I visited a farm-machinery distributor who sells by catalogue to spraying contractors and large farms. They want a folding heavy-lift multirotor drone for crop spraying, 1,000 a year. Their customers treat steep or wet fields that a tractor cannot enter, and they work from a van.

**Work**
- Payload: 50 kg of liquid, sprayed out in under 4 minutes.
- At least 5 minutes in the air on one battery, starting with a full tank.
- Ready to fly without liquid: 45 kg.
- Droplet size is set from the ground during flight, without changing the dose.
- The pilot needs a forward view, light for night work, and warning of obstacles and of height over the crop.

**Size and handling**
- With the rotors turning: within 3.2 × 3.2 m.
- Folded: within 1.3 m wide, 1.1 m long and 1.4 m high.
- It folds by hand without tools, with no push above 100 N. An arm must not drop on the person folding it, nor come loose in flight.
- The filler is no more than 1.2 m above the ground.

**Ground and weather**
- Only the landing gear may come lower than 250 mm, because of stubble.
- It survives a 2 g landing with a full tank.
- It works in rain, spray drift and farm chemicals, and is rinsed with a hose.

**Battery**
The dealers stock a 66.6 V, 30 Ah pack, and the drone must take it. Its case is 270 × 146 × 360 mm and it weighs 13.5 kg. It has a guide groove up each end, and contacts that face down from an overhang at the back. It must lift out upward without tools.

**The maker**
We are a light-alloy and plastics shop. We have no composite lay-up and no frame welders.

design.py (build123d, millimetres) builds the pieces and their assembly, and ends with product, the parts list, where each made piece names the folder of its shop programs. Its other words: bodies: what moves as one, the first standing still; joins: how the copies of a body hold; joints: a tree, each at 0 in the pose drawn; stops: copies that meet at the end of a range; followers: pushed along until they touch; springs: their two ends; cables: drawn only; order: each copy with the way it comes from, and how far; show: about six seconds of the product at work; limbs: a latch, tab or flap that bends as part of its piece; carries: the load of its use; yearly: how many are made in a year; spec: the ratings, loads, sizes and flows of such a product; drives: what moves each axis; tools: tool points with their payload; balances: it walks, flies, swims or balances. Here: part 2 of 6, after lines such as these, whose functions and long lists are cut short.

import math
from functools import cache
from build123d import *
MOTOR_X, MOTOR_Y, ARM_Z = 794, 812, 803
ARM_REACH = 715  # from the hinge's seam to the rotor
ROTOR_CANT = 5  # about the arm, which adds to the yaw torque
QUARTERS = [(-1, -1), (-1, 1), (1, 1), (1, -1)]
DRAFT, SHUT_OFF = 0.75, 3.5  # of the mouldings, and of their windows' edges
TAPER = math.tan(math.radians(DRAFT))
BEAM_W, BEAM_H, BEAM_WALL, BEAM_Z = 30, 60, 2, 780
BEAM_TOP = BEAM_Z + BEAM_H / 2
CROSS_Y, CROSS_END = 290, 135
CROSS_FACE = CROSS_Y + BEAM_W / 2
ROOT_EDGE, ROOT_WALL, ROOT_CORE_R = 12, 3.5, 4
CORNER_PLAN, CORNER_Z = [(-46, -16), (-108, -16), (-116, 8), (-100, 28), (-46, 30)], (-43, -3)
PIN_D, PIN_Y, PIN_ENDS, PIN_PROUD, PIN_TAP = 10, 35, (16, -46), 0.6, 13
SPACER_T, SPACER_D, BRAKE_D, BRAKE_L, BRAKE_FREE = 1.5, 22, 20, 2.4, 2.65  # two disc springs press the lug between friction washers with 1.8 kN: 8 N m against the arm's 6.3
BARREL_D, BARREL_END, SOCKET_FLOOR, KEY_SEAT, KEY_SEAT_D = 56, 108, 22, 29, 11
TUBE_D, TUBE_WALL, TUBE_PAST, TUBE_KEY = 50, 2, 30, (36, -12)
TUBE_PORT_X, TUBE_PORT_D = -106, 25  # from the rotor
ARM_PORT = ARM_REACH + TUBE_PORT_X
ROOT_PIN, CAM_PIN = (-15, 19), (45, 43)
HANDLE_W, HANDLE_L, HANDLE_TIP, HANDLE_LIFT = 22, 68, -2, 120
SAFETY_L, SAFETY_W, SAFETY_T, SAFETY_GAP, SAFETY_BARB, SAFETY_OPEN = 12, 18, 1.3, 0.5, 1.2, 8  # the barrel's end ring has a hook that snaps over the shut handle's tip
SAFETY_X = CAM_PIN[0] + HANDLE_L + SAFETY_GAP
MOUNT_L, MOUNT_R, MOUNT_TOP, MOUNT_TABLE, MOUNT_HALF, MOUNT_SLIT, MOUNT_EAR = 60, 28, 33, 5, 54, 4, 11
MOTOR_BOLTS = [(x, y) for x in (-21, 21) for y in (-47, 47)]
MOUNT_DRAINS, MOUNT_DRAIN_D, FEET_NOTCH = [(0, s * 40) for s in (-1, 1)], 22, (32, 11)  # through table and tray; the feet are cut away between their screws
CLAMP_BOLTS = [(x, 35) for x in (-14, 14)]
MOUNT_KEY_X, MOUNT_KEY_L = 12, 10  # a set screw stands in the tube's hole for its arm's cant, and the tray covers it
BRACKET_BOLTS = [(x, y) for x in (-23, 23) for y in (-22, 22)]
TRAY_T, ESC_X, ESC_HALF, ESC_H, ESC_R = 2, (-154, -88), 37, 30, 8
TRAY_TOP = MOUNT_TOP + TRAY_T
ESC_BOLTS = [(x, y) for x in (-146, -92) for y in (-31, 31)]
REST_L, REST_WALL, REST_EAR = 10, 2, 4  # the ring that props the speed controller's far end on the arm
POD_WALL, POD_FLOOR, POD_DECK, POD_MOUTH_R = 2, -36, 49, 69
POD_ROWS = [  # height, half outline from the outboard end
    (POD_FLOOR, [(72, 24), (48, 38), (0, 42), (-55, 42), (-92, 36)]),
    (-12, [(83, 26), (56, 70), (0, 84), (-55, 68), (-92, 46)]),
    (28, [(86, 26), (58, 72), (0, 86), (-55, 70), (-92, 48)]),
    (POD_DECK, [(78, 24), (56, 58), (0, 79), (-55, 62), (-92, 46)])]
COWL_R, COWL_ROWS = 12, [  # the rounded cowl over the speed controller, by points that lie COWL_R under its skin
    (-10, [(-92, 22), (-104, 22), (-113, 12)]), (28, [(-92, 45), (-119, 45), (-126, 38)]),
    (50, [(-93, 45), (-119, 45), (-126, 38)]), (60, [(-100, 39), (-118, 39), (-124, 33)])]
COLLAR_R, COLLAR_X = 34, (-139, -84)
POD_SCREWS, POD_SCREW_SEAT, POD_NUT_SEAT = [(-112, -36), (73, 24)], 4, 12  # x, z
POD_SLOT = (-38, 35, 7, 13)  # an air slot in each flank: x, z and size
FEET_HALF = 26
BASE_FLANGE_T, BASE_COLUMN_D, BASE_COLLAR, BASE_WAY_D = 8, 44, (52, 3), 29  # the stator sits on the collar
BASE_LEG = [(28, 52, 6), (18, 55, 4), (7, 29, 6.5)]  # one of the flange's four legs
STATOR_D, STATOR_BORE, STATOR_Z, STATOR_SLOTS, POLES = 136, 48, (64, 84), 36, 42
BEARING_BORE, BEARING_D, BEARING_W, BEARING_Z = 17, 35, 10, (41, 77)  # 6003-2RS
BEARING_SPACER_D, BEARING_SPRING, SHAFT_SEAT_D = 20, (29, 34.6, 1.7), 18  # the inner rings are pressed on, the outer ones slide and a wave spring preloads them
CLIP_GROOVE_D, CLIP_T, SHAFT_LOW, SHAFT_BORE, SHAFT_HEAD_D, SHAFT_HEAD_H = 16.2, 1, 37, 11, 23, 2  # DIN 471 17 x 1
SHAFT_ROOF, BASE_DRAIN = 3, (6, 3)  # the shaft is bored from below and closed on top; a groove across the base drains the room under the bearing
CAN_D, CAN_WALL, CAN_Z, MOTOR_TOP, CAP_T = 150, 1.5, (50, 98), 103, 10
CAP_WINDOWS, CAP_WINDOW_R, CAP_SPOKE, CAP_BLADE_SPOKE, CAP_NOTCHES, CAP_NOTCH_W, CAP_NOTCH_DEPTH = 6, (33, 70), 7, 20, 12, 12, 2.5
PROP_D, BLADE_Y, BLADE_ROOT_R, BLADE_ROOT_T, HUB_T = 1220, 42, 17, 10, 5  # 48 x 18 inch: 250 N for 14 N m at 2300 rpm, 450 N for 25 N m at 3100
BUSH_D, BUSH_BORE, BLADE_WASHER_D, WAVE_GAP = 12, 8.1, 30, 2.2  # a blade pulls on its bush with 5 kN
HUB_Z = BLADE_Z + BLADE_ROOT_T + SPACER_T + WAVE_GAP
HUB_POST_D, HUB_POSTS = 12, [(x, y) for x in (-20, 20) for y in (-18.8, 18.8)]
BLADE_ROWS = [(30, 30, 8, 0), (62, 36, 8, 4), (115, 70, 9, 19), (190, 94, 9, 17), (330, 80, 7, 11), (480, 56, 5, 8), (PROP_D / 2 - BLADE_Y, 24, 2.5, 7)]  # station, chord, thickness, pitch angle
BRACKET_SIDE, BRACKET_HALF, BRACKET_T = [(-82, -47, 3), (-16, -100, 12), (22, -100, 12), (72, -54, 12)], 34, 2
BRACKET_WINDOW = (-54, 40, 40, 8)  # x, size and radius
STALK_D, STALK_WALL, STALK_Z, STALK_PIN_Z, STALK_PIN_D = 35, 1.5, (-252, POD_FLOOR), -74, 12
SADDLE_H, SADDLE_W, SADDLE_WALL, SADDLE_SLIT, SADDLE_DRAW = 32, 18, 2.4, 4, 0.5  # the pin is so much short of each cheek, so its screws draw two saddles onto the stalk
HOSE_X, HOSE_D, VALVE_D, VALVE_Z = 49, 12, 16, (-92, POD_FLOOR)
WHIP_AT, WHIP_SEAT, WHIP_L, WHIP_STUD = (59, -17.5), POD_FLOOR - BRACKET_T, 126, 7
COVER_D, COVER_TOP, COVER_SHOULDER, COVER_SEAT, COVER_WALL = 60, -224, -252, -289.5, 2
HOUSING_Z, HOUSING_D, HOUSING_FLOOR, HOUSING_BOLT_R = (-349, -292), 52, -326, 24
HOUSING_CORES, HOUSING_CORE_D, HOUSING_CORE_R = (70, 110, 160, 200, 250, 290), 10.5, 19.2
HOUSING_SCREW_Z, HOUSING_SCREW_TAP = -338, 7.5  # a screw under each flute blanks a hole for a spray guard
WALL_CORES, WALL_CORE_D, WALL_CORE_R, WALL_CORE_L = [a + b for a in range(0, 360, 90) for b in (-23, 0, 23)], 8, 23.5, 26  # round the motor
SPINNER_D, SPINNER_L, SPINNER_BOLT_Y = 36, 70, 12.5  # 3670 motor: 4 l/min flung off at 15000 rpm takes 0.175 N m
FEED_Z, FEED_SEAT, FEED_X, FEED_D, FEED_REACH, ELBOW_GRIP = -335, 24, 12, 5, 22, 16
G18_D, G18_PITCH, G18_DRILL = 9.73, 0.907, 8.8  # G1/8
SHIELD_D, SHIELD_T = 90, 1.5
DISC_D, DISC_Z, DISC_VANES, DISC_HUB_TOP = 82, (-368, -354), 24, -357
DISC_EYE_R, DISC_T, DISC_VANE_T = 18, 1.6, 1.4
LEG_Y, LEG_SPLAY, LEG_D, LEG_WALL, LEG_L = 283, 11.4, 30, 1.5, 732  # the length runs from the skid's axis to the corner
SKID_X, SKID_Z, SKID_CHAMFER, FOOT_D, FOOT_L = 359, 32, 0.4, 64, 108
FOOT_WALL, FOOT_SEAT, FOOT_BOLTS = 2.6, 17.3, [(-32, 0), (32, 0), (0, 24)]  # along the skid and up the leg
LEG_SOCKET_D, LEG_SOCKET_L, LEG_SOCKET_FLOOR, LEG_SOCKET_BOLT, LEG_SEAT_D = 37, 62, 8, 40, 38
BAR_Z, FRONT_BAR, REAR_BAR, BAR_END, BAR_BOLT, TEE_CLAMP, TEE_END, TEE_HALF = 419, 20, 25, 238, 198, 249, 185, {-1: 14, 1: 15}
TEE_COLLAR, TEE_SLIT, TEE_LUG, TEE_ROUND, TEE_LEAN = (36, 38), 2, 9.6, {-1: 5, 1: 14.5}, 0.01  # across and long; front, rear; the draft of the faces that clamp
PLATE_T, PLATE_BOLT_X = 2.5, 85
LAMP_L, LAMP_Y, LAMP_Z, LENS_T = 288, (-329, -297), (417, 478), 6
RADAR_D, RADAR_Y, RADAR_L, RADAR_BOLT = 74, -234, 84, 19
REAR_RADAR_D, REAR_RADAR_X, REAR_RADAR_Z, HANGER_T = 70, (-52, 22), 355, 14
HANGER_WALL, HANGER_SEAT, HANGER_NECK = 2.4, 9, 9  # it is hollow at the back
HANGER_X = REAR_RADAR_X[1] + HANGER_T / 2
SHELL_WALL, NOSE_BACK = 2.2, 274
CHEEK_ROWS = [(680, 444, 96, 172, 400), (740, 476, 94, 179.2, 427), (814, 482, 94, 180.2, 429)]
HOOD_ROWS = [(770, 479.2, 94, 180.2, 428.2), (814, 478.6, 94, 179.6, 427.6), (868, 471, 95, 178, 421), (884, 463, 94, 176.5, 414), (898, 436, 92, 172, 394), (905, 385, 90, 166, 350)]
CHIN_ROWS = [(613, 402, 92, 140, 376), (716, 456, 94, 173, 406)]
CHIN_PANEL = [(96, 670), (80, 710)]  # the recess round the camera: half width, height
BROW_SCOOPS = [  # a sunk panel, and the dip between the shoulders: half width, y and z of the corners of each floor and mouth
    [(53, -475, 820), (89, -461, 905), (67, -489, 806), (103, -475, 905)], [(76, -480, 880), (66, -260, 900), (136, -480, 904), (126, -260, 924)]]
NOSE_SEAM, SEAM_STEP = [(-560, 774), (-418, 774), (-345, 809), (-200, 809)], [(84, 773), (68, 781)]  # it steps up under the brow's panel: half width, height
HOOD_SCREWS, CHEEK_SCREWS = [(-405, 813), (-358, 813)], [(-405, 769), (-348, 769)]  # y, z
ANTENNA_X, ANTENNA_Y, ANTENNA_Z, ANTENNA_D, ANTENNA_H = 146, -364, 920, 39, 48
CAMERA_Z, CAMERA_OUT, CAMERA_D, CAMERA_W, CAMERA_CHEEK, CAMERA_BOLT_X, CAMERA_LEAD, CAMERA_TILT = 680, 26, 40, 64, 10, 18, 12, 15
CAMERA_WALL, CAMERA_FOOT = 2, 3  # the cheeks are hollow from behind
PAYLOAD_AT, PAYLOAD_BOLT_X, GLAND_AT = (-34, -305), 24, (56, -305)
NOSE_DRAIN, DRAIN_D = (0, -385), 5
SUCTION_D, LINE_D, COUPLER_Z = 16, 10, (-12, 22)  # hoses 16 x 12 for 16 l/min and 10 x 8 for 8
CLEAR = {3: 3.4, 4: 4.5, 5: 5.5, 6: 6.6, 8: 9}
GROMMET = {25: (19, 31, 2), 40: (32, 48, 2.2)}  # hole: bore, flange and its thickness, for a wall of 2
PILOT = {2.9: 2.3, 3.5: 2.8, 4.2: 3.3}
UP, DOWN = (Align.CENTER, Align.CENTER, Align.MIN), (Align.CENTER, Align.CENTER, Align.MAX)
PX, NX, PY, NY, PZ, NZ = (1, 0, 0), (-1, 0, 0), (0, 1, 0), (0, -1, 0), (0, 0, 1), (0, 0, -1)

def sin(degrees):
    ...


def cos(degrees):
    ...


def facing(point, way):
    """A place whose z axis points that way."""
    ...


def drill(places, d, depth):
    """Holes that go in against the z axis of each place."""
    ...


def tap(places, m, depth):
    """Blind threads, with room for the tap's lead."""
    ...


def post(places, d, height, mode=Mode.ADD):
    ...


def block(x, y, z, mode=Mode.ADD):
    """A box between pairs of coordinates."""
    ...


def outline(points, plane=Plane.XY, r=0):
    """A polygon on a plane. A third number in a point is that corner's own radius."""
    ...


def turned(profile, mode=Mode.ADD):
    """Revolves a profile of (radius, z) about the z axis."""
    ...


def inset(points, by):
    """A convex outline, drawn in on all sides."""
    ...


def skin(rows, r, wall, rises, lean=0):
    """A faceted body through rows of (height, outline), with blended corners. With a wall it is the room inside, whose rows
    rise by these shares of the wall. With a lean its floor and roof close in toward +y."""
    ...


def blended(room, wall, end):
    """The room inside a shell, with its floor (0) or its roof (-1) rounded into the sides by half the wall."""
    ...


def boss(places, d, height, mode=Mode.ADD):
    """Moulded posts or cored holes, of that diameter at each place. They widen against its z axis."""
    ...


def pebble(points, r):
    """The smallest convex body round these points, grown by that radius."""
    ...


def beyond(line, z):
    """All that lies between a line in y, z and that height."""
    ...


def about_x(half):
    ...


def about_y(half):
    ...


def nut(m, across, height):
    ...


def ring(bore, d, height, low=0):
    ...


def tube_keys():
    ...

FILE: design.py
@cache
def make_safety_catch():
    """The barrel's end ring, with a springy hook. The closing handle pushes it aside, and a thumb frees it."""
    x, back, barb = SAFETY_X, SAFETY_X + SAFETY_T, CAM_PIN[1] + HANDLE_TIP + 0.3
    tip, r, bore = x - SAFETY_GAP - SAFETY_BARB, BARREL_D / 2, TUBE_D / 2 + 0.05
    hook = [(x, bore + 1), (back, bore + 1), (back, barb + 5), (back - 0.8, barb + 5), (tip, barb + 0.6), (tip, barb), (x, barb)]
    with BuildPart() as part:
        section = [(BARREL_END, bore + SAFETY_L * TAPER), (BARREL_END, r - 0.4), (back, r - 0.2), (BARREL_END + SAFETY_L, r - 1.5), (BARREL_END + SAFETY_L, bore)]
        revolve(outline(section, Plane.XZ), Axis.X)
        extrude(outline(hook, Plane.XZ), SAFETY_W / 2, both=True)
    return part.part


@cache
def make_arm_tube():
    with BuildPart() as part:
        start = facing((SOCKET_FLOOR, 0, 0), PX)
        post([start], TUBE_D, ARM_REACH + TUBE_PAST - SOCKET_FLOOR)
        post([start], TUBE_D - 2 * TUBE_WALL, ARM_REACH + TUBE_PAST, Mode.SUBTRACT)
        drill(tube_keys(), 5.1, 14)
        post([Pos(ARM_PORT, 0, 0)], TUBE_PORT_D, TUBE_D, Mode.SUBTRACT)
        post([Pos(ARM_REACH + s * MOUNT_KEY_X, 0, 0) * Rot(s * ROTOR_CANT, 0, 0) for s in (-1, 1)], 5.1, TUBE_D, Mode.SUBTRACT)
    return part.part


@cache
def make_tube_grommet():
    """As it lies in the arm's curved wall."""
    (bore, flange, lip), inside, along = GROMMET[TUBE_PORT_D], TUBE_D - 2 * TUBE_WALL, facing((-TUBE_D / 2, 0, 0), PX)
    with BuildPart() as part:
        add(along * ring(inside - 2 * lip, TUBE_D + 2 * lip, TUBE_D))
        add(ring(bore, flange, TUBE_D), mode=Mode.INTERSECT)
        add(along * ring(inside, TUBE_D, TUBE_D) & ring(TUBE_PORT_D, TUBE_D, TUBE_D), mode=Mode.SUBTRACT)
    return part.part


# ======== Pod, lift motor and propeller

def mount_section():
    """The extruded section in y, z: a ring with a table, one ear that is slit later, and feet whose lips hold the pod's floor."""
    lip = POD_FLOOR + POD_WALL + 0.6
    with BuildSketch() as section:
        Circle(MOUNT_R)
        add(outline(about_y([(14, 20), (19, MOUNT_TOP - MOUNT_TABLE, 2), (MOUNT_HALF, MOUNT_TOP - MOUNT_TABLE, 1), (MOUNT_HALF, MOUNT_TOP, 1)])))
        for s in (-1, 1):
            foot = [(18, -10), (18, POD_FLOOR, 1), (FEET_HALF, POD_FLOOR, 0.5), (FEET_HALF, lip), (FEET_HALF + 3, lip, 0.5), (FEET_HALF + 3, lip + 2, 0.5), (FEET_HALF, lip + 2), (FEET_HALF, -5)]
            add(outline([(s * y, *rest) for y, *rest in foot]))
        add(outline([(20, -MOUNT_EAR), (41, -MOUNT_EAR, 1), (41, MOUNT_EAR + 1, 1), (20, MOUNT_EAR + 1)]))
    return section.sketch


@cache
def make_motor_mount():
    with BuildPart() as part:
        with BuildSketch(Plane.YZ):
            add(mount_section())
            Circle(TUBE_D / 2, mode=Mode.SUBTRACT)
        extrude(amount=MOUNT_L / 2, both=True)
        block((-MOUNT_L, MOUNT_L), (0, MOUNT_HALF), (-MOUNT_SLIT / 2, MOUNT_SLIT / 2), Mode.SUBTRACT)
        drill([(x, y, MOUNT_TOP) for x, y in MOTOR_BOLTS], CLEAR[5], MOUNT_TABLE)
        drill([(x, y, MOUNT_TOP) for x, y in MOUNT_DRAINS], MOUNT_DRAIN_D, MOUNT_TABLE)
        for s in (-1, 1):
            block((-FEET_NOTCH[0] / 2, FEET_NOTCH[0] / 2), (s * (FEET_HALF - 9), s * MOUNT_HALF), (POD_FLOOR, POD_FLOOR + FEET_NOTCH[1]), Mode.SUBTRACT)
        drill([(s * MOUNT_KEY_X, 0, MOUNT_TOP) for s in (-1, 1)], 5, MOUNT_KEY_L)
        drill([(x, y, 0) for x, y in CLAMP_BOLTS], CLEAR[5], MOUNT_EAR)
        post([(x, y, 0) for x, y in CLAMP_BOLTS], 5, MOUNT_EAR + 1, Mode.SUBTRACT)
        tap([facing((x, y, POD_FLOOR), NZ) for x, y in BRACKET_BOLTS], 3, 12)
    return part.part


@cache
def make_controller_tray():
    """Carries the speed controller, spreads its heat and shields the lower bearing."""
    with BuildPart() as part:
        with BuildSketch():
            add(outline(about_x([(34, MOUNT_HALF), (-34, MOUNT_HALF), (-60, ESC_HALF), (ESC_X[0], ESC_HALF)]), r=4))
            with Locations(*MOTOR_BOLTS):
                Circle(CLEAR[5] / 2, mode=Mode.SUBTRACT)
            with Locations(*MOUNT_DRAINS):
                Circle(MOUNT_DRAIN_D / 2, mode=Mode.SUBTRACT)
            with Locations(*ESC_BOLTS):
                Circle(CLEAR[3] / 2, mode=Mode.SUBTRACT)
            with Locations((TUBE_PORT_X, 0)):
                Circle(TUBE_PORT_D / 2 + 3, mode=Mode.SUBTRACT)
            with Locations((-58, 0)):
                RectangleRounded(32, 44, 8, mode=Mode.SUBTRACT)
        extrude(amount=TRAY_T)
    return part.part


def rest_bore():
    with BuildPart() as part:
        boss([facing((ESC_BOLTS[0][0] + REST_L / 2, 0, 0), PX)], TUBE_D + 0.1, REST_L)
    return part.part


def rest_moulding():
    """A ring on the arm with two struts under the tray's far end, held by the speed controller's two outer screws."""
    (x, y), r, ear = ESC_BOLTS[1], TUBE_D / 2 + REST_WALL, MOUNT_TOP - REST_EAR
    back = Plane.YZ.offset(x - REST_L / 2)
    with BuildPart() as part:
        with Locations(back):
            Cone(r + 0.2, r, REST_L, align=UP)
        for s in (-1, 1):
            strut = [(y - 6, 6), (y - 6, ear, 1.2), (y + 4, ear, 1), (y + 4, MOUNT_TOP), (y - 8.6, MOUNT_TOP, 3), (y - 8.6, 6)]
            extrude(outline([(s * u, *rest) for u, *rest in strut], back), REST_L, taper=DRAFT)
        add(rest_bore(), mode=Mode.SUBTRACT)
    return part.part


def rest_holes():
    return [(Pos(x, y, MOUNT_TOP), CLEAR[3]) for x, y in ESC_BOLTS[:2]]


@cache
def make_controller_rest():
    return drilled(rest_moulding(), rest_holes())


@cache
def make_speed_controller():
    with BuildPart() as part:
        block(ESC_X, (-ESC_HALF, ESC_HALF), (0, ESC_H))
        fillet(part.edges().group_by(Axis.Z)[-1] + part.edges().filter_by(Axis.Z), ESC_R)
        with Locations((sum(ESC_X) / 2, 0, ESC_H)):
            with GridLocations(1, 6.5, 1, 9):  # the motor draws its air in between these fins
                Box(80, 3.5, 9, align=DOWN, mode=Mode.SUBTRACT)
        drill([facing((x, y, 0), NZ) for x, y in ESC_BOLTS], 3, 8)
        post([(TUBE_PORT_X, 0, 0)], TUBE_PORT_D + 4, 8, Mode.SUBTRACT)  # well for the supply and signal plugs
    return part.part


@cache
def make_motor_base():
    flange, top = TRAY_TOP + BASE_FLANGE_T, BEARING_Z[1] + BEARING_W
    seat, bore = STATOR_BORE / 2 - 0.03, BEARING_D / 2 + 0.005  # the stator is bonded on
    spring, collar, under = BEARING_Z[1] - BEARING_SPRING[2], BASE_COLLAR[0] / 2, STATOR_Z[0] - BASE_COLLAR[1]
    with BuildPart() as part:
        with BuildSketch(Plane.XY.offset(TRAY_TOP)):
            add(base_flange())
        extrude(amount=BASE_FLANGE_T)
        turned([(0, flange), (BASE_COLUMN_D / 2, flange), (BASE_COLUMN_D / 2, under), (collar, under), (collar, STATOR_Z[0]), (seat, STATOR_Z[0]), (seat, top - 1), (seat - 1, top), (0, top)])
        turned([(0, TRAY_TOP), (bore + 0.5, TRAY_TOP), (bore, TRAY_TOP + 0.5), (bore, BEARING_Z[0] + BEARING_W), (BASE_WAY_D / 2, BEARING_Z[0] + BEARING_W),
                (BASE_WAY_D / 2, spring), (bore, spring), (bore, top - 0.5), (bore + 0.5, top), (0, top)], Mode.SUBTRACT)
        drill([(x, y, flange) for x, y in MOTOR_BOLTS], 5, BASE_FLANGE_T)
        with Locations((0, 0, TRAY_TOP)):
            Box(BASE_DRAIN[0], 2 * MOUNT_HALF, BASE_DRAIN[1], align=UP, mode=Mode.SUBTRACT)
    return part.part


def base_flange():
    return outline([(i * x, j * y, r) for (i, j), order in zip(((1, 1), (-1, 1), (-1, -1), (1, -1)), (1, -1, 1, -1)) for x, y, r in BASE_LEG[::order]])


@cache
def make_stator():
    low, high = STATOR_Z
    with BuildPart() as part:
        with BuildSketch(Plane.XY.offset(low)):
            Circle(52)
            with PolarLocations(STATOR_D / 2 - 9, STATOR_SLOTS):
                Rectangle(17.8, 9)
            Circle(STATOR_BORE / 2, mode=Mode.SUBTRACT)
            with PolarLocations(37.5, 8):
                Circle(10, mode=Mode.SUBTRACT)
        extrude(amount=high - low)
        with BuildSketch(Plane.XZ):  # the coils' heads
            with Locations((58, (low + high) / 2)):
                RectangleRounded(14, high - low + 12, 5)
        revolve(axis=Axis.Z)
    return part.part


@cache
def make_magnet_ring():
    outer = CAN_D / 2 - CAN_WALL - 0.05
    with BuildPart() as part:
        with BuildSketch(Plane.XY.offset(STATOR_Z[0])):
            Circle(outer)
            Circle(STATOR_D / 2 + 0.7, mode=Mode.SUBTRACT)
            with PolarLocations(STATOR_D / 2, POLES):
                Rectangle(6.4, 1.6, mode=Mode.SUBTRACT)
        extrude(amount=STATOR_Z[1] - STATOR_Z[0])
    return part.part


@cache
def make_rotor_can():
    return ring(CAN_D - 2 * CAN_WALL, CAN_D, CAN_Z[1] - CAN_Z[0], CAN_Z[0])


@cache
def make_rotor_cap():
    low, spigot, rim = MOTOR_TOP - CAP_T, CAN_D / 2 - CAN_WALL - 0.04, CAN_D / 2  # the can is bonded on
    nose, bore = BEARING_Z[1] + BEARING_W, SHAFT_SEAT_D / 2
    with BuildSketch(Plane.XY.offset(low)) as windows:
        Circle(CAP_WINDOW_R[1])
        Circle(CAP_WINDOW_R[0], mode=Mode.SUBTRACT)
        with PolarLocations(0, CAP_WINDOWS // 2, 90, 180):
            Rectangle(CAN_D, CAP_SPOKE, mode=Mode.SUBTRACT)
        Rectangle(CAP_BLADE_SPOKE, CAN_D, mode=Mode.SUBTRACT)
        fillet(windows.vertices(), 5.5)
    with BuildPart() as part:
        turned([(bore, nose), (11, nose), (11, low), (spigot - 0.6, low), (spigot, low + 0.6), (spigot, CAN_Z[1]), (rim, CAN_Z[1]), (rim, MOTOR_TOP - 2),
                (rim - 2, MOTOR_TOP), (bore + 0.5, MOTOR_TOP), (bore, MOTOR_TOP - 0.5)])
        extrude(windows.sketch, CAP_T, mode=Mode.SUBTRACT)
        with Locations((0, 0, MOTOR_TOP)):
            with PolarLocations(rim - 3, CAP_NOTCHES, 180 / CAP_NOTCHES):  # the cooling air leaves here
                Box(16, CAP_NOTCH_W, CAP_NOTCH_DEPTH, align=DOWN, mode=Mode.SUBTRACT)
        drill([(0, s * BLADE_Y, MOTOR_TOP) for s in (-1, 1)], 8, CAP_T)
        drill([(x, y, MOTOR_TOP) for x, y in HUB_POSTS], 4, CAP_T)
    return part.part


@cache
def make_rotor_shaft():
    r, groove, seat, head = BEARING_BORE / 2 + 0.004, CLIP_GROOVE_D / 2, SHAFT_SEAT_D / 2 + 0.03, SHAFT_HEAD_D / 2
    step = BEARING_Z[1] + BEARING_W + 0.5
    clip, top = BEARING_Z[0] - CLIP_T - 0.1, MOTOR_TOP + SHAFT_HEAD_H
    with BuildPart() as part:
        turned([(SHAFT_BORE / 2, SHAFT_LOW), (r - 0.5, SHAFT_LOW), (r, SHAFT_LOW + 0.5), (r, clip), (groove, clip), (groove, BEARING_Z[0]), (r, BEARING_Z[0]),
                (r, step), (seat, step + 1.5), (seat, MOTOR_TOP), (head, MOTOR_TOP), (head, top - 0.5), (head - 0.5, top), (0, top),
                (0, top - SHAFT_ROOF), (SHAFT_BORE / 2, top - SHAFT_ROOF - SHAFT_BORE / 2 * math.tan(math.radians(31)))])
    return part.part


@cache
def make_bearing_spacer():
    return ring(BEARING_BORE + 0.1, BEARING_SPACER_D, BEARING_Z[1] - BEARING_Z[0] - BEARING_W)


@cache
def make_hub_clamp():
    """Bridges the blades' bushes. Its four posts stop the blades when folded."""
    with BuildPart() as part:
        with BuildSketch(Plane.XY.offset(HUB_Z)):
            add(outline(about_x([(27, 24, 8), (12, BLADE_Y + 14, 12), (-12, BLADE_Y + 14, 12), (-27, 24, 8)])))
            with Locations(*[(0, s * BLADE_Y) for s in (-1, 1)]):
                Circle(BUSH_BORE / 2, mode=Mode.SUBTRACT)
            Circle(16, mode=Mode.SUBTRACT)
        extrude(amount=HUB_T)
        post([(x, y, MOTOR_TOP) for x, y in HUB_POSTS], HUB_POST_D, HUB_Z - MOTOR_TOP)
        post([(x, y, MOTOR_TOP) for x, y in HUB_POSTS], CLEAR[4], 30, Mode.SUBTRACT)
    return part.part


@cache
def make_blade_bush():
    """The lock nut draws the clamp down onto it. A wave washer beside it gives the blade its friction."""
    return ring(BUSH_BORE, BUSH_D - 0.1, HUB_Z - MOTOR_TOP)


@cache
def make_blade_washer():
    return ring(BUSH_D + 0.3, BLADE_WASHER_D, SPACER_T)


@cache
def make_blade_anticlockwise():
    with BuildPart() as part:
        for x, chord, thickness, pitch in BLADE_ROWS:
            with BuildSketch(Plane((x, 0, BLADE_ROOT_T / 2), x_dir=PY, z_dir=PX)):
                Ellipse(chord / 2, thickness / 2, rotation=pitch)
        loft()
        with BuildSketch():
            Circle(BLADE_ROOT_R)
            add(outline(about_x([(0, BLADE_ROOT_R), (44, BLADE_ROOT_R, 6)])))
            Circle(BUSH_D / 2, mode=Mode.SUBTRACT)
        extrude(amount=BLADE_ROOT_T)
    return part.part


@cache
def make_blade_clockwise():
    return mirror(make_blade_anticlockwise(), Plane.XZ)


def past_seam(half):
    """Half an outline, run on over the seam with draft at both ends."""
    (x0, y0), (x1, y1) = half[0], half[-1]
    return [(x0 + (y0 + 20) * TAPER, -20), *half, (x1 - (y1 + 20) * TAPER, -20)]


def pod_body(wall):
    """The half toward +y."""
    end, root = COLLAR_X
    with BuildPart() as part:
        add(skin([(z, past_seam(half)) for z, half in POD_ROWS], 8, wall, (1, 0.7, -0.2, -1), DRAFT))
        add(pebble([(x, y, z - (z > 0 or -1) * y * TAPER) for z, half in COWL_ROWS for x, y in past_seam(half)], COWL_R - wall))
        with Locations(facing((end, 0, 0), PX)):
            Cone(TUBE_D / 2 + 0.2 + POD_WALL - wall, COLLAR_R - wall, root - end + wall, align=UP)
        split(bisect_by=Plane.XZ, keep=Keep.BOTTOM)
    return part.part


def notch(low, high, depth):
    """It opens toward the seam."""
    return [(low - depth * sin(SHUT_OFF), -1), (high + depth * sin(SHUT_OFF), -1), (high, depth, ESC_R / 2), (low, depth)]


@cache
def pod_room():
    """The inside of a half, with its openings for arm, motor, speed controller, stalk and air."""
    with BuildPart() as part:
        add(pod_body(POD_WALL))
        post([facing((COLLAR_X[0] - 5, 0, 0), PX)], TUBE_D + 0.6, 15)
        post([(0, 0, POD_DECK - 5)], 2 * POD_MOUTH_R, 12)
        window = [(y, z, *r) for z, y, *r in notch(MOUNT_TOP - 0.4, TRAY_TOP + ESC_H + 0.4, ESC_HALF + 0.4)]
        extrude(outline(window, Plane.YZ.offset(COLLAR_X[0] - 3)), 20)
        floor = [(-MOUNT_L / 2 - 2, -1), (67.3, -1), (66, 20), (58, FEET_HALF + 0.2), (-MOUNT_L / 2 - 0.2, FEET_HALF + 0.2)]
        extrude(outline(floor, Plane.XY.offset(POD_FLOOR - 4)), POD_WALL + 5)
        with BuildSketch(Plane.XZ.offset(-POD_MOUTH_R + 6)):
            with Locations(POD_SLOT[:2]):
                RectangleRounded(*POD_SLOT[2:], 2.5)
        extrude(amount=-14, taper=SHUT_OFF)
    return part.part


def pod_wells(seat, d):
    """Cored from outside, down to a seat at that distance from the seam."""
    with BuildPart() as part:
        boss([facing((x, seat, z), NY) for x, z in POD_SCREWS[1:]], d, 70)
    return part.part


def pod_half(seat, hole):
    (ear_x, ear_z), (x, z) = POD_SCREWS
    with BuildPart() as pillar:
        boss([facing((x, 0, z), NY)], 10.6, 70)
        add(pod_body(0), mode=Mode.INTERSECT)
    with BuildPart() as part:
        add(pod_body(0))
        boss([facing((ear_x, seat, ear_z), PY)], 7.4, seat)
        extrude(outline([(ear_x + s * 1.2, ear_z + rise) for s, rise in ((-1, 0), (1, 0), (1, 12), (-1, 12))], Plane.XZ), -seat, taper=DRAFT)
        add(pod_room(), mode=Mode.SUBTRACT)
        add(pillar.part)
        add(pod_wells(seat, 7), mode=Mode.SUBTRACT)
        drill([facing((x, 0, z), NY) for x, z in POD_SCREWS], hole, seat)
    return part.part


@cache
def make_pod_shell_left():
    return pod_half(POD_NUT_SEAT, PILOT[3.5])


@cache
def make_pod_shell_right():
    return mirror(pod_half(POD_SCREW_SEAT, 3.8), Plane.XZ)

# ======== Stalk and atomiser

def bracket_holes():
    """Centre and diameter of each hole in the bracket's back."""
    return [((0, 0), STALK_D + 0.3), ((HOSE_X, 0), VALVE_D + 0.3), (WHIP_AT, CLEAR[6]), *[(p, CLEAR[3]) for p in BRACKET_BOLTS]]


@cache
def make_stalk_bracket():
    t, low, ends = BRACKET_T, BRACKET_SIDE[1][1], (BRACKET_SIDE[-1][0], BRACKET_SIDE[0][0])
    section = about_y([(BRACKET_HALF, POD_FLOOR, 2 * t), (BRACKET_HALF, low), (BRACKET_HALF - t, low), (BRACKET_HALF - t, POD_FLOOR - t, t)])
    with BuildPart() as part:
        extrude(outline(section, Plane.YZ), 100, both=True)
        extrude(outline([*BRACKET_SIDE, *[(x, POD_FLOOR + 1) for x in ends]], Plane.XZ), BRACKET_HALF + 1, both=True, mode=Mode.INTERSECT)
        with BuildSketch(Plane.XY.offset(POD_FLOOR)):
            with Locations((BRACKET_WINDOW[0], 0)):
                RectangleRounded(*BRACKET_WINDOW[1:])
        extrude(amount=-t, mode=Mode.SUBTRACT)
        for centre, d in bracket_holes():
            drill([(*centre, POD_FLOOR)], d, t)
        drill([facing((0, BRACKET_HALF, STALK_PIN_Z), PY)], CLEAR[6], 2 * BRACKET_HALF)
    return part.part


@cache
def make_stalk_pin():
    half = BRACKET_HALF - BRACKET_T - SADDLE_DRAW
    with BuildPart() as part:
        Cylinder(STALK_PIN_D / 2 - 0.05, 2 * half)
        chamfer(part.edges().filter_by(GeomType.CIRCLE), 0.5)
        tap([facing((0, 0, s * half), (0, 0, s)) for s in (-1, 1)], 6, PIN_TAP)
    return part.part


def saddle_room():
    """For the stalk and the pin."""
    top = BRACKET_HALF - BRACKET_T
    with BuildPart() as part:
        post([facing((0, -SADDLE_H, 0), PY)], STALK_D, 2 * SADDLE_H)
        boss([(0, 0, top)], STALK_PIN_D + 0.2, top)
    return part.part


@cache
def make_stalk_saddle():
    """Half a clamp. The stalk lies along y, and the bracket's cheek presses on the top."""
    top, along = BRACKET_HALF - BRACKET_T, facing((0, -SADDLE_H, 0), PY)
    with BuildPart() as part:
        post([along], STALK_D + 2 * SADDLE_WALL, 2 * SADDLE_H)
        boss([(0, 0, top)], SADDLE_W, top)
        extrude(outline(about_y([(1.3, SADDLE_H), (1.3, -SADDLE_H)])), top, taper=DRAFT)  # a rib along the stalk
        extrude(outline(about_y([(STALK_D, SADDLE_H / 2), (STALK_D, -SADDLE_H / 2)]), Plane.XY.offset(SADDLE_SLIT / 2)), top, taper=DRAFT, mode=Mode.INTERSECT)
        add(saddle_room(), mode=Mode.SUBTRACT)
    return part.part


def stalk_holes():
    return [(facing((0, STALK_D / 2, STALK_PIN_Z), PY), STALK_PIN_D, STALK_D)]


@cache
def make_stalk():
    with BuildPart() as part:
        add(ring(STALK_D - 2 * STALK_WALL, STALK_D, STALK_Z[1] - STALK_Z[0], STALK_Z[0]))
        for place, d, depth in stalk_holes():
            drill([place], d, depth)
    return part.part


def housing_bolts(z):
    return [(HOUSING_BOLT_R * cos(a), HOUSING_BOLT_R * sin(a), z) for a in range(45, 360, 90)]


def housing_screws():
    return [Rot(0, 0, a) * facing((HOUSING_D / 2, 0, HOUSING_SCREW_Z), PX) for a in range(45, 360, 90)]


def housing_cores():
    return [(HOUSING_CORE_R * cos(a), HOUSING_CORE_R * sin(a), HOUSING_Z[0]) for a in HOUSING_CORES]


def wall_cores():
    return [(WALL_CORE_R * cos(a), WALL_CORE_R * sin(a), HOUSING_Z[1]) for a in WALL_CORES]


def cover_flutes(z, width):
    """The ways of the four screws, from that height up."""
    with BuildPart() as part:
        for angle in range(45, 360, 90):
            section = [(HOUSING_BOLT_R - width / 2, width / 2, width / 2 - 0.3), (COVER_D / 2 + 3, width / 2)]
            extrude(outline(about_x(section), Plane.XY.offset(z).rotated((0, 0, angle))), COVER_TOP + 1 - z, taper=-DRAFT)
    return part.part


def cover_body():
    with BuildPart() as part:
        turned([(0, COVER_TOP), (22.4, COVER_TOP, 2), (COVER_D / 2 - 0.5, COVER_SHOULDER, 20), (COVER_D / 2, HOUSING_Z[1]), (0, HOUSING_Z[1])])
    return part.part


def cover_room():
    """It runs up between the skin and the stalk's socket."""
    skirt, socket, floor = COVER_D / 2 - COVER_WALL, STALK_D / 2 + 0.1 + COVER_WALL, STALK_Z[0] - COVER_WALL
    with BuildPart() as part:
        turned([(0, HOUSING_Z[1] - 1), (skirt, HOUSING_Z[1] - 1), (skirt - 0.5, COVER_SHOULDER, 18), (socket + 1.6, COVER_TOP - 3.5), (socket + 0.4, COVER_TOP - 3.5),
                (socket, floor), (socket - 4, floor), (socket - 4, STALK_Z[0]), (0, STALK_Z[0])])
    return part.part


@cache
def make_atomiser_cover():
    with BuildPart() as wells:
        add(cover_flutes(HOUSING_Z[1], 6.4 + 2 * COVER_WALL))
        add(cover_body(), mode=Mode.INTERSECT)
    with BuildPart() as part:
        add(cover_body())
        add(cover_room(), mode=Mode.SUBTRACT)
        add(wells.part)
        add(cover_flutes(COVER_SEAT, 6.4), mode=Mode.SUBTRACT)
        boss([facing((0, 0, STALK_Z[0]), NZ)], STALK_D + 0.1, 30, Mode.SUBTRACT)
        drill(housing_bolts(COVER_SEAT), CLEAR[3], 4)
    return part.part


@cache
def make_atomiser_housing():
    low, top = HOUSING_Z
    pocket, wide = SPINNER_D / 2 + 0.05, COVER_D / 2 - 1
    with BuildPart() as part:
        turned([(4.5, low), (HOUSING_D / 2, low), (HOUSING_D / 2, HOUSING_FLOOR - 2), (wide, HOUSING_FLOOR + 8), (wide, top), (pocket + 0.5, top), (pocket, top - 0.5), (pocket, HOUSING_FLOOR), (4.5, HOUSING_FLOOR)])
        tap(housing_bolts(top), 3, 9)
        tap(housing_screws(), 3, HOUSING_SCREW_TAP)
        drill([(0, s * SPINNER_BOLT_Y, HOUSING_FLOOR) for s in (-1, 1)], CLEAR[3], HOUSING_FLOOR - low)
        post(housing_cores(), HOUSING_CORE_D, HOUSING_FLOOR - low - 3, Mode.SUBTRACT)
        drill(wall_cores(), WALL_CORE_D, WALL_CORE_L)
        port = facing((FEED_SEAT, 0, FEED_Z), PX)
        post([port], 18, 10, Mode.SUBTRACT)
        drill([port], G18_D, 7)
        drill([port], G18_DRILL, 9)
        drill([port], FEED_D, FEED_SEAT - FEED_X + 2)
        post([(FEED_X, 0, low)], FEED_D, FEED_Z - low + 2, Mode.SUBTRACT)
    return part.part


@cache
def make_splash_shield():
    with BuildPart() as part:
        with BuildSketch():
            Circle(SHIELD_D / 2)
            Circle(4.5, mode=Mode.SUBTRACT)
            with Locations(*[(0, s * SPINNER_BOLT_Y) for s in (-1, 1)]):
                Circle(CLEAR[3] / 2, mode=Mode.SUBTRACT)
            with Locations((FEED_X, 0)):
                Circle(FEED_D / 2, mode=Mode.SUBTRACT)
        extrude(amount=SHIELD_T)
    return part.part


@cache
def make_atomiser_motor():
    with BuildPart() as part:
        post([(0, 0, HOUSING_FLOOR)], SPINNER_D, SPINNER_L)
        post([(0, 0, HOUSING_FLOOR + 8)], 16.6, SPINNER_L - 19.6, Mode.SUBTRACT)
        post([(0, 0, HOUSING_FLOOR)], 8.06, SPINNER_L - 4, Mode.SUBTRACT)
        post([(0, s * SPINNER_BOLT_Y, HOUSING_FLOOR) for s in (-1, 1)], 3, 8, Mode.SUBTRACT)
    return part.part


@cache
def make_atomiser_rotor():
    with BuildPart() as part:
        post([(0, 0, DISC_HUB_TOP)], 8, HOUSING_FLOOR + SPINNER_L - 5 - DISC_HUB_TOP)
        post([(0, 0, HOUSING_FLOOR + 8.2)], 16, SPINNER_L - 20)
        post([(0, 0, DISC_Z[0] - 5)], 5, DISC_HUB_TOP - DISC_Z[0] + 5)
        block((2, 3), (-3, 3), (DISC_Z[0] - 5, DISC_HUB_TOP), Mode.SUBTRACT)
    return part.part


def deck_line():
    """The underside of the disc's upper deck, from its eye outward."""
    (low, top), rim = DISC_Z, DISC_D / 2
    return [(DISC_EYE_R, top - DISC_T), (rim - 7, top - DISC_T - 1, 2), (rim - 2.5, low + 6)]


@cache
def make_atomiser_disc():
    """The lower deck, with the vanes of its channels. The liquid falls in round the hub."""
    low, rim = DISC_Z[0], DISC_D / 2
    eye, knee, lip = deck_line()
    vane = [(DISC_EYE_R + 0.8, low + 1), (rim - 0.5, low + 1), (rim - 1.8, low + 5), lip, (knee[0] + 0.65, knee[1] - 0.78), (knee[0] - 1, knee[1] + 0.06), (eye[0] + 1.2, eye[1] - 0.07)]
    with BuildPart() as part:
        turned([(0, low), (rim, low), (rim - 0.1, low + DISC_T), (6.5, low + 2.4, 1), (5.5, DISC_HUB_TOP), (0, DISC_HUB_TOP)])
        with PolarLocations(0, DISC_VANES):
            ConvexPolyhedron([(x, s * (DISC_VANE_T / 2 - (z - low) * TAPER), z) for x, z in vane for s in (-1, 1)])
        floor = part.faces().filter_by(GeomType.CONE).sort_by(SortBy.AREA)[-1]
        fillet([e for e in floor.edges() if e.geom_type != GeomType.CIRCLE and e.length > DISC_EYE_R], DISC_VANE_T / 2)
        with BuildSketch(Plane.XY.offset(low)):
            Circle(2.53)
            with Locations((3.03, 0)):
                Rectangle(2, 6, mode=Mode.SUBTRACT)
        extrude(amount=DISC_HUB_TOP - low, taper=-0.6, mode=Mode.SUBTRACT)
    return part.part


@cache
def make_disc_deck():
    """The upper deck, welded onto the vanes."""
    (low, top), rim = DISC_Z, DISC_D / 2
    with BuildPart() as part:
        turned([*deck_line(), (rim - 0.8, low + 6), (rim - 0.8, low + 7), (rim - 6.2, top - 1), (DISC_EYE_R + 0.1, top)])
    return part.part


def elbow(thread, stub, tube, height, reach, bore):
    """A push-in elbow. Its thread points to -z and the tube comes from +x."""
    with BuildPart() as part:
        add(nut(2, thread + 3.5, 5))
        Cylinder(thread / 2, stub, align=DOWN)
        post([(0, 0, 5)], tube + 2, height - 5)
        post([facing((-tube / 2 - 2, 0, height), PX)], tube + 6, reach + tube / 2 + 2)
        drill([(0, 0, height)], bore, height + stub)
        drill([facing((reach, 0, height), PX)], bore, reach)
        drill([facing((reach, 0, height), PX)], tube, ELBOW_GRIP)
    return part.part


@cache
def make_feed_elbow():
    return elbow(G18_D, 6, HOSE_D, HOSE_X - FEED_SEAT, FEED_REACH, bore=G18_D - 4)


@cache
def make_stalk_hose():
    low = FEED_Z + FEED_REACH - ELBOW_GRIP
    return ring(8, HOSE_D, VALVE_Z[0] + ELBOW_GRIP - low, low)


@cache
def make_check_valve():
    low, collar = VALVE_Z
    with BuildPart() as part:
        turned([(0, low), (7.2, low), (7.2, collar - 14), (VALVE_D / 2, collar - 14), (VALVE_D / 2, collar), (11, collar), (11, collar + 3), (7.5, collar + 3), (7.5, 9), (0, 9)])
        post([facing((0, 0, 0), NX)], 13.4, 15)
        drill([facing((-15, 0, 0), NX)], LINE_D + 0.2, 7)
        drill([facing((-15, 0, 0), NX)], 7, 15)
        drill([(0, 0, 4)], 7, 4 - low)
        post([(0, 0, low)], HOSE_D, ELBOW_GRIP, Mode.SUBTRACT)
    return part.part


@cache
def make_whip_aerial():
    with BuildPart() as part:
        turned([(0, WHIP_STUD), (3, WHIP_STUD), (3, 0), (5.8, 0), (5.8, -46), (5, -50), (4, -WHIP_L, 3), (0, -WHIP_L)])
    return part.part


# ======== Landing gear

def tube_holes(d, holes):
    return [(facing((0, 0, z), way) * Pos(0, 0, d / 2), CLEAR[4], d) for z, way in holes]


def tube(d, length, holes):
    """Round tube up the z axis, with cross holes at (height, way)."""
    with BuildPart() as part:
        add(ring(d - 2 * LEG_WALL, d, length))
        for place, size, depth in tube_holes(d, holes):
            drill([place], size, depth)
    return part.part


def leg_tube():
    foot = LEG_D / 2  # it stands on the skid
    return LEG_D, LEG_L - LEG_SOCKET_FLOOR - foot, [(FOOT_BOLTS[2][1] - foot, PX), (LEG_L - LEG_SOCKET_BOLT - foot, PY)]


def skid_tube():
    return LEG_D, 2 * LEG_Y + FOOT_L, [(FOOT_L / 2 + leg + y, PX) for leg in (0, 2 * LEG_Y) for y, z in FOOT_BOLTS[:2]]


def rear_bar_tube():
    return REAR_BAR, 2 * BAR_END, [(BAR_END + x, PY) for x in (-BAR_BOLT, HANGER_X, BAR_BOLT)]


@cache
def make_leg():
    return tube(*leg_tube())


@cache
def make_skid():
    """Its ends lie open in the feet, so their edges are broken."""
    with BuildPart() as part:
        add(tube(*skid_tube()))
        chamfer(part.faces().filter_by(Plane.XY).edges(), SKID_CHAMFER)
    return part.part


def make_rear_bar():
    return tube(*rear_bar_tube())


def front_bar_holes():
    return ([facing((s * BAR_BOLT, FRONT_BAR / 2, 0), PY) for s in (-1, 1)]
            + [facing((s * PLATE_BOLT_X, 0, FRONT_BAR / 2), PZ) for s in (-1, 1)])


def make_front_bar():
    with BuildPart() as part:
        with BuildSketch(Plane.YZ):
            RectangleRounded(FRONT_BAR, FRONT_BAR, LEG_WALL)
            Rectangle(FRONT_BAR - 2 * LEG_WALL, FRONT_BAR - 2 * LEG_WALL, mode=Mode.SUBTRACT)
        extrude(amount=BAR_END, both=True)
        drill(front_bar_holes(), CLEAR[4], FRONT_BAR)
    return part.part


@cache
def make_leg_socket():
    r, bore, floor = LEG_SOCKET_D / 2, LEG_D / 2 + 0.1, -LEG_SOCKET_FLOOR
    with BuildPart() as part:
        turned([(CLEAR[8] / 2, 0), (r - 0.5, 0), (r, -0.5), (r, 8 - LEG_SOCKET_L), (r - 1.5, -LEG_SOCKET_L), (bore + 0.5, -LEG_SOCKET_L), (bore, 0.5 - LEG_SOCKET_L), (bore, floor), (CLEAR[8] / 2, floor)])
        drill([facing((0, r, -LEG_SOCKET_BOLT), PY)], CLEAR[4], 2 * r)
    return part.part


def foot_body(wall):
    """Half a drum round the skid, with crowned ends. The leg stands up the z axis."""
    r, half = FOOT_D / 2 - wall, FOOT_L / 2 - wall
    with BuildPart() as part:
        revolve(outline(about_x([(0, half + 1.5), (r, half - 1.5, 6 - wall)])), Axis.Y)
        split(bisect_by=Plane.YZ)
    return part.part


def foot_tubes():
    with BuildPart() as part:
        post([facing((0, -FOOT_L / 2 - 4, 0), PY)], LEG_D + 0.1, FOOT_L + 8)
        post([(0, 0, LEG_D / 2 - 1)], LEG_D + 0.2, FOOT_D / 2)
    return part.part


def foot_wells(seat, d):
    with BuildPart() as part:
        boss([facing((seat, y, z), NX) for y, z in FOOT_BOLTS], d, FOOT_D / 2)
    return part.part


@cache
def make_foot_half():
    """Two of them are bolted round the skid and the leg's end."""
    with BuildPart() as saddles:
        add(foot_wells(LEG_D / 2 - 3, 15))
        add(foot_body(1), mode=Mode.INTERSECT)
    with BuildPart() as part:
        add(foot_body(0))
        add(foot_body(FOOT_WALL), mode=Mode.SUBTRACT)
        add(saddles.part)
        add(foot_tubes(), mode=Mode.SUBTRACT)
        add(foot_wells(FOOT_SEAT, 10.6), mode=Mode.SUBTRACT)
        drill([facing((FOOT_SEAT, y, z), PX) for y, z in FOOT_BOLTS], CLEAR[4], 6)
    return part.part


def leg_x(z):
    return SKID_X - (z - SKID_Z) * math.tan(math.radians(LEG_SPLAY))


def tee_mouth():
    return Plane.YZ.offset(TEE_END - leg_x(BAR_Z))


def tee_lug():
    return Plane(Pos(TEE_CLAMP - leg_x(BAR_Z), 0, 0) * Rot(0, -LEG_SPLAY, 0) * Plane.XZ.location)


def tee_lug_core(end):
    """The lugs are hollow from below, round the bolt."""
    half, w, length = (FRONT_BAR if end < 0 else REAR_BAR) / 2, CLEAR[4] / 2 + 0.1, TEE_COLLAR[1]
    return ConvexPolyhedron([tee_lug().from_local_coords((i * (w + (w - v) * sin(SHUT_OFF)), v, j * (half + (w - v) * TEE_LEAN))) for v in (w, -length) for i, j in QUARTERS], mode=Mode.PRIVATE)


def tee_channel(end):
    """The bar's room, which is open on top and runs on to the collar, over the lugs of the clamping bolt."""
    (d, length), half = TEE_COLLAR, (FRONT_BAR if end < 0 else REAR_BAR) / 2 + 0.1
    with BuildPart() as collar:
        turned([(0, -length), (d / 2 + (length + 4) * sin(SHUT_OFF), -length), (d / 2 - 4 * TEE_LEAN, 4), (d / 2 - length * TEE_LEAN, length), (0, length)])
    with BuildPart() as part:
        section = about_y([(half - half * TEE_LEAN, -half, LEG_WALL if end < 0 else half - 0.2), (half + length * TEE_LEAN, length)])
        extrude(outline(section, tee_mouth().offset(-1)), -tee_mouth().origin.X)
        add(Rot(0, -LEG_SPLAY, 0) * collar.part, mode=Mode.SUBTRACT)
        extrude(outline(about_y([(TEE_LUG / 2 + length * sin(SHUT_OFF), -length), (TEE_LUG / 2, TEE_LUG / 2, 3)]), tee_lug()), length, both=True, mode=Mode.SUBTRACT)
    return part.part


def bar_tee(end, stock=0):
    """A slit collar round the leg, with two cheeks. One bolt draws it onto the leg, the other holds the bar."""
    half, (d, length), leg = TEE_HALF[end], TEE_COLLAR, Rot(0, -LEG_SPLAY, 0)
    ease, top = length / 2 * TEE_LEAN, half - 2 - 3 * (end > 0)
    with BuildPart() as collar:
        turned([(0, -length / 2), (d / 2 - ease, -length / 2, 1.5), (d / 2, 0), (d / 2 - ease, length / 2, 1.5), (0, length / 2)])
    with BuildPart() as bore:
        turned([(0, -length), (LEG_D / 2, -length), *[(LEG_D / 2 - stock, 0)] * (stock > 0), (LEG_D / 2, length), (0, length)])
    with BuildPart() as part:
        extrude(outline(about_y([(half - half * TEE_LEAN, -half, TEE_ROUND[end]), (half, 0), (half - top * TEE_LEAN, top, 1.5)]), tee_mouth()), -tee_mouth().origin.X)
        add(leg * collar.part)
        add([leg * bore.part, tee_channel(end), tee_lug_core(end)], mode=Mode.SUBTRACT)
        slit = about_y([(TEE_SLIT / 2 + 2 * ease, -length), (TEE_SLIT / 2, 0), (TEE_SLIT / 2 + 2 * ease, length)])
        extrude(outline(slit, tee_mouth()), -tee_mouth().origin.X, mode=Mode.SUBTRACT)
    return part.part


def tee_holes(end):
    return [(facing((x - leg_x(BAR_Z), s * TEE_HALF[end], 0), (0, s, 0)), CLEAR[4]) for x in (TEE_CLAMP, BAR_BOLT) for s in (-1, 1)]


@cache
def make_front_tee():
    return drilled(bar_tee(-1), tee_holes(-1), TEE_HALF[-1])


@cache
def make_rear_tee():
    return drilled(bar_tee(1), tee_holes(1), TEE_HALF[1])


def lamp_bolts():
    return [(s * PLATE_BOLT_X, sum(LAMP_Y) / 2) for s in (-1, 1)]


def radar_bolts():
    return [(i * RADAR_BOLT, RADAR_Y + j * RADAR_BOLT) for i, j in QUARTERS]


def make_sensor_plate():
    with BuildPart() as part:
        with BuildSketch():
            add(outline(about_y([(66, -LEG_Y - 12), (66, LAMP_Y[0] + 4), (104, LAMP_Y[0] + 4), (104, -LEG_Y + 12), (40, -LEG_Y + 16), (40, RADAR_Y + 40)]), r=5))
            with Locations(*lamp_bolts(), *radar_bolts(), *[(s * PLATE_BOLT_X, -LEG_Y) for s in (-1, 1)]):
                Circle(CLEAR[4] / 2, mode=Mode.SUBTRACT)
            with Locations((0, RADAR_Y)):
                Circle(10, mode=Mode.SUBTRACT)
        extrude(amount=PLATE_T)
    return part.part


def lamp_face(back):
    with BuildSketch(Plane.XZ.offset(-LAMP_Y[0] - back)) as face:
        with Locations((0, sum(LAMP_Z) / 2)):
            RectangleRounded(LAMP_L, LAMP_Z[1] - LAMP_Z[0], 5)
    return face.sketch


def make_light_bar():
    foot = BAR_Z - FRONT_BAR / 2
    with BuildPart() as part:
        extrude(lamp_face(LENS_T), LAMP_Y[0] + LENS_T - LAMP_Y[1])
        with Locations((0, LAMP_Y[1], sum(LAMP_Z) / 2)):
            with Locations(*[(0, 0, z) for z in range(-21, 22, 7)]):  # cooling fins
                Box(LAMP_L - 30, 12, 4, mode=Mode.SUBTRACT)
        for x, y in lamp_bolts():
            block((x - 16, x + 16), (y - 9, y + 9), (foot, LAMP_Z[0]))
        post([(x, y, foot) for x, y in lamp_bolts()], 4, 9, Mode.SUBTRACT)
    return part.part


def make_light_bar_lens():
    """It covers the whole face."""
    with BuildPart() as part:
        extrude(lamp_face(LENS_T), LENS_T)
        chamfer(part.faces().sort_by(Axis.Y)[0].edges(), 1.5)
        with BuildSketch(Plane.XZ.offset(-LAMP_Y[0])):
            with Locations((0, sum(LAMP_Z) / 2)):
                with GridLocations(190, 27, 2, 2):  # flood strips
                    RectangleRounded(80, 13, 3)
                with GridLocations(17, 16, 6, 3):  # spot lenses
                    Circle(6.5)
        extrude(amount=2, taper=30)
    return part.part


def make_front_radar():
    r = RADAR_D / 2
    with BuildPart() as part:
        turned([(0, 0), (r, 0), (r, 5 - RADAR_L), (r - 2, 4 - RADAR_L), (r - 2, -RADAR_L, 2), (0, -RADAR_L)])
        with BuildSketch():
            RectangleRounded(RADAR_D + 3, RADAR_D + 3, 24)
        extrude(amount=-24)
        drill([(x, y - RADAR_Y, 0) for x, y in radar_bolts()], 4, 9)
        post([(0, 0, 0)], 14, 6)
    return part.part


def rear_radar_bolts(x):
    return [facing((x, s * 20, REAR_RADAR_Z - BAR_Z), PX) for s in (-1, 1)]


def make_rear_radar():
    with BuildPart() as part:
        post([facing((REAR_RADAR_X[0], 0, REAR_RADAR_Z - BAR_Z), PX)], REAR_RADAR_D, REAR_RADAR_X[1] - REAR_RADAR_X[0])
        fillet(part.faces().sort_by(Axis.X)[0].edges(), 6)
        drill(rear_radar_bolts(REAR_RADAR_X[1]), 4, 9)
    return part.part


def hanger_outline(off):
    """An eye for the bar, a neck and a plate. So far inside, it is the hollow."""
    drop = REAR_RADAR_Z - BAR_Z
    with BuildSketch(Plane.YZ.offset(REAR_RADAR_X[1] + off)) as sketch:
        with Locations((0, drop)):
            Circle(REAR_RADAR_D / 2 + 3 - off)
        add(outline(about_y([(HANGER_NECK - off, drop), (HANGER_NECK - off, 0)])))
        Circle(TEE_HALF[1] + 0.1 + off / 8, mode=Mode.SUBTRACT if off else Mode.ADD)
        fillet(sketch.vertices().filter_by(lambda v: abs(v.X) < HANGER_NECK + 1 and v.Y < -5), 1.5 + off / 2)
    return sketch.sketch


def hanger_bores():
    """For the bar, and for the radar's screws."""
    with BuildPart() as part:
        boss([facing((REAR_RADAR_X[1] + HANGER_T, 0, 0), PX)], REAR_BAR + 0.1, HANGER_T)
        boss(rear_radar_bolts(REAR_RADAR_X[1] + HANGER_SEAT), CLEAR[4], HANGER_SEAT)
    return part.part


def hanger_moulding():
    start, drop = REAR_RADAR_X[1], REAR_RADAR_Z - BAR_Z
    with BuildPart() as part:
        extrude(hanger_outline(0), HANGER_T, taper=DRAFT)
        extrude(hanger_outline(HANGER_WALL + 0.3), HANGER_T, taper=-DRAFT, mode=Mode.SUBTRACT)
        fillet(part.faces().filter_by(Plane.YZ).sort_by(Axis.X)[1].edges(), HANGER_WALL / 2)
        boss(rear_radar_bolts(start + HANGER_SEAT), 9, HANGER_SEAT - 1)
        post([facing((start, 0, drop), PX)], 14, HANGER_T, Mode.SUBTRACT)
        add(hanger_bores(), mode=Mode.SUBTRACT)
    return part.part


def hanger_holes():
    return [(facing((HANGER_X, s * TEE_HALF[1], 0), (0, s, 0)), CLEAR[4]) for s in (-1, 1)]


def make_radar_hanger():
    return drilled(hanger_moulding(), hanger_holes())


# ======== Nose and tail

def frame_room(way):
    """What the front beam and its corners take from a cover of the nose. It opens up (1) or down (-1)."""
    with BuildPart() as part:
        for s in (-1, 1):
            plan = [(s * x, -y) for x, y in ((CROSS_END - 1, 250), (220, 250), (220, 326), (CROSS_END - 1, 326))]
            extrude(outline(plan, Plane.XY.offset(ARM_Z + CORNER_Z[way < 0] - way * (ROOT_EDGE + 1))), way * 95, taper=-SHUT_OFF)
        block((-CROSS_END, CROSS_END), (-255, -CROSS_FACE), (BEAM_Z - BEAM_H / 2 - 0.5, BEAM_TOP + 0.5))
    return part.part


def nose_skin(rows, wall, rises, back=NOSE_BACK):
    return skin([(z, about_y([(face, -front), (half, -side), (half, -back - abs(z - BEAM_TOP) * TAPER)])) for z, front, face, half, side in rows], 10, wall, rises)


def nose_body(wall):
    """The cheeks, and the narrower chin that runs up into a recess between them."""
    panel = [(x + wall, z + wall) for x, z in CHIN_PANEL]
    with BuildPart() as part:
        add(blended(nose_skin(CHEEK_ROWS, wall, (1, 0.3, 1)), wall, 0))
        extrude(outline(about_y(panel), Plane.XZ.offset(400)), 100, mode=Mode.SUBTRACT)
        add(blended(nose_skin(CHIN_ROWS, wall, (1, 1), NOSE_BACK + 4), wall, 0))
    return part.part


def side_screws(rows, points):
    """On the outside of a cover, whose side runs straight between these two rows."""
    (z0, x0), (z1, x1) = [(row[0], row[3]) for row in rows]
    return [facing((s * (x0 + (x1 - x0) * (z - z0) / (z1 - z0) + 0.04), y, z), (s, 0, 0)) for s in (-1, 1) for y, z in points]


def cheek_screws():
    return side_screws(CHEEK_ROWS[1:], CHEEK_SCREWS)


def hood_screws():
    return side_screws(HOOD_ROWS[:2], HOOD_SCREWS)


def camera_place():
    """On the chin's front face, with z out of it."""
    (z0, y0), (z1, y1) = [row[:2] for row in CHIN_ROWS]
    return Location(Plane((0, -y0 - (y1 - y0) * (CAMERA_Z - z0) / (z1 - z0), CAMERA_Z), x_dir=PX, z_dir=(0, z0 - z1, y0 - y1)))


def camera_bolts(z):
    return [camera_place() * Pos(s * CAMERA_BOLT_X, 0, z) for s in (-1, 1)]


def payload_bolts(z):
    return [facing((PAYLOAD_AT[0] + s * PAYLOAD_BOLT_X, PAYLOAD_AT[1], z), NZ) for s in (-1, 1)]


def drilled(moulding, holes, wall=4):
    """Holes that lie across the mould's pull are drilled afterwards."""
    with BuildPart() as part:
        add(moulding)
        for place, d in holes:
            drill([place * Pos(0, 0, 0.5)], d, wall + 0.5)
    return part.part


def seam_step():
    with BuildPart() as part:
        extrude(outline(about_y(SEAM_STEP), Plane.XZ.offset(460)), 100)
    return part.part


def nose_room():
    return [nose_body(SHELL_WALL), beyond(NOSE_SEAM, 950) - seam_step(), frame_room(1)]


def nose_moulding():
    floor = CHIN_ROWS[0][0]
    with BuildPart() as part:
        add(nose_body(0))
        add(nose_room(), mode=Mode.SUBTRACT)
        drill(payload_bolts(floor), CLEAR[3], SHELL_WALL)
        post([(*GLAND_AT, floor)], 16.2, SHELL_WALL, Mode.SUBTRACT)
        post([(*PAYLOAD_AT, floor)], 22, SHELL_WALL, Mode.SUBTRACT)
        post([(*NOSE_DRAIN, floor)], DRAIN_D, SHELL_WALL, Mode.SUBTRACT)
    return part.part


def nose_holes():
    return [(place, CLEAR[3]) for place in cheek_screws() + camera_bolts(0)] + [(camera_place() * Pos(0, CAMERA_LEAD, 0), 7)]


def make_nose_shell():
    return drilled(nose_moulding(), nose_holes())


def hood_body(wall):
    """The brow, with a sunk panel between its shoulders and a turret for each antenna."""
    with BuildPart() as part:
        add(nose_skin(HOOD_ROWS, wall, (-1, 0, -0.2, -0.7, -1, -1)))
        add([pebble(about_y(scoop), 2 + wall) for scoop in BROW_SCOOPS], mode=Mode.SUBTRACT)
        with Locations(*[(s * ANTENNA_X, ANTENNA_Y, ANTENNA_Z - wall) for s in (-1, 1)]):
            Cone(ANTENNA_D / 2 + 9 - wall, ANTENNA_D / 2 + 1.5 - wall, 31, align=DOWN)
    return part.part


def hood_room():
    return [hood_body(SHELL_WALL), beyond(NOSE_SEAM, 700), seam_step(), frame_room(-1)]


def hood_moulding():
    with BuildPart() as part:
        add(hood_body(0))
        add(hood_room(), mode=Mode.SUBTRACT)
        drill([(s * ANTENNA_X, ANTENNA_Y, ANTENNA_Z) for s in (-1, 1)], 8.4, SHELL_WALL)
    return part.part


def hood_holes():
    return [(place, CLEAR[3]) for place in hood_screws()]


def make_nose_hood():
    return drilled(hood_moulding(), hood_holes())


@cache
def make_antenna():
    r = ANTENNA_D / 2
    with BuildPart() as part:
        turned([(0, -10), (4, -10), (4, 0), (r, 0), (r - 2, ANTENNA_H, 4), (0, ANTENNA_H)])
    return part.part


def camera_cheeks(wall):
    side = [(-30, -3), (24, -3), (23.5, 12), (17, CAMERA_OUT + 9), (9, CAMERA_OUT + 15), (-9, CAMERA_OUT + 15), (-18, CAMERA_OUT + 8), (-29.5, 10)]
    side = [(y, z if z > 3 else -3) for y, z in inset(side, wall + 1)]
    flanks = ((CAMERA_W / 2 + wall + 1, 0.009), (CAMERA_W / 2 + CAMERA_CHEEK - wall - 1, -TAPER))
    return [pebble([(s * (x + lean * (z - CAMERA_OUT + CAMERA_D / 4)), y, z) for x, lean in flanks for y, z in side], 1) for s in (-1, 1)]


def bracket_moulding():
    half = CAMERA_W / 2 + 1
    with BuildPart() as part:
        extrude(outline(about_y([(half, -20), (half, 20)])), CAMERA_FOOT, taper=DRAFT)
        add(camera_cheeks(0))
        add(camera_cheeks(CAMERA_WALL), mode=Mode.SUBTRACT)
        split(bisect_by=Plane.XY)
        drill([(s * CAMERA_BOLT_X, 0, CAMERA_FOOT) for s in (-1, 1)], CLEAR[3], CAMERA_FOOT)
        drill([(0, CAMERA_LEAD, CAMERA_FOOT)], 7, CAMERA_FOOT)
    return part.part


def camera_pivots():
    """The screws' heads pass the outer wall of a cheek and bear on the inner one."""
    return [(facing((s * (CAMERA_W / 2 + out), 0, CAMERA_OUT), (s, 0, 0)), d) for s in (-1, 1) for out, d in ((CAMERA_CHEEK, 8.4), (CAMERA_WALL + 0.1, CLEAR[4]))]


def make_camera_bracket():
    return drilled(bracket_moulding(), camera_pivots())
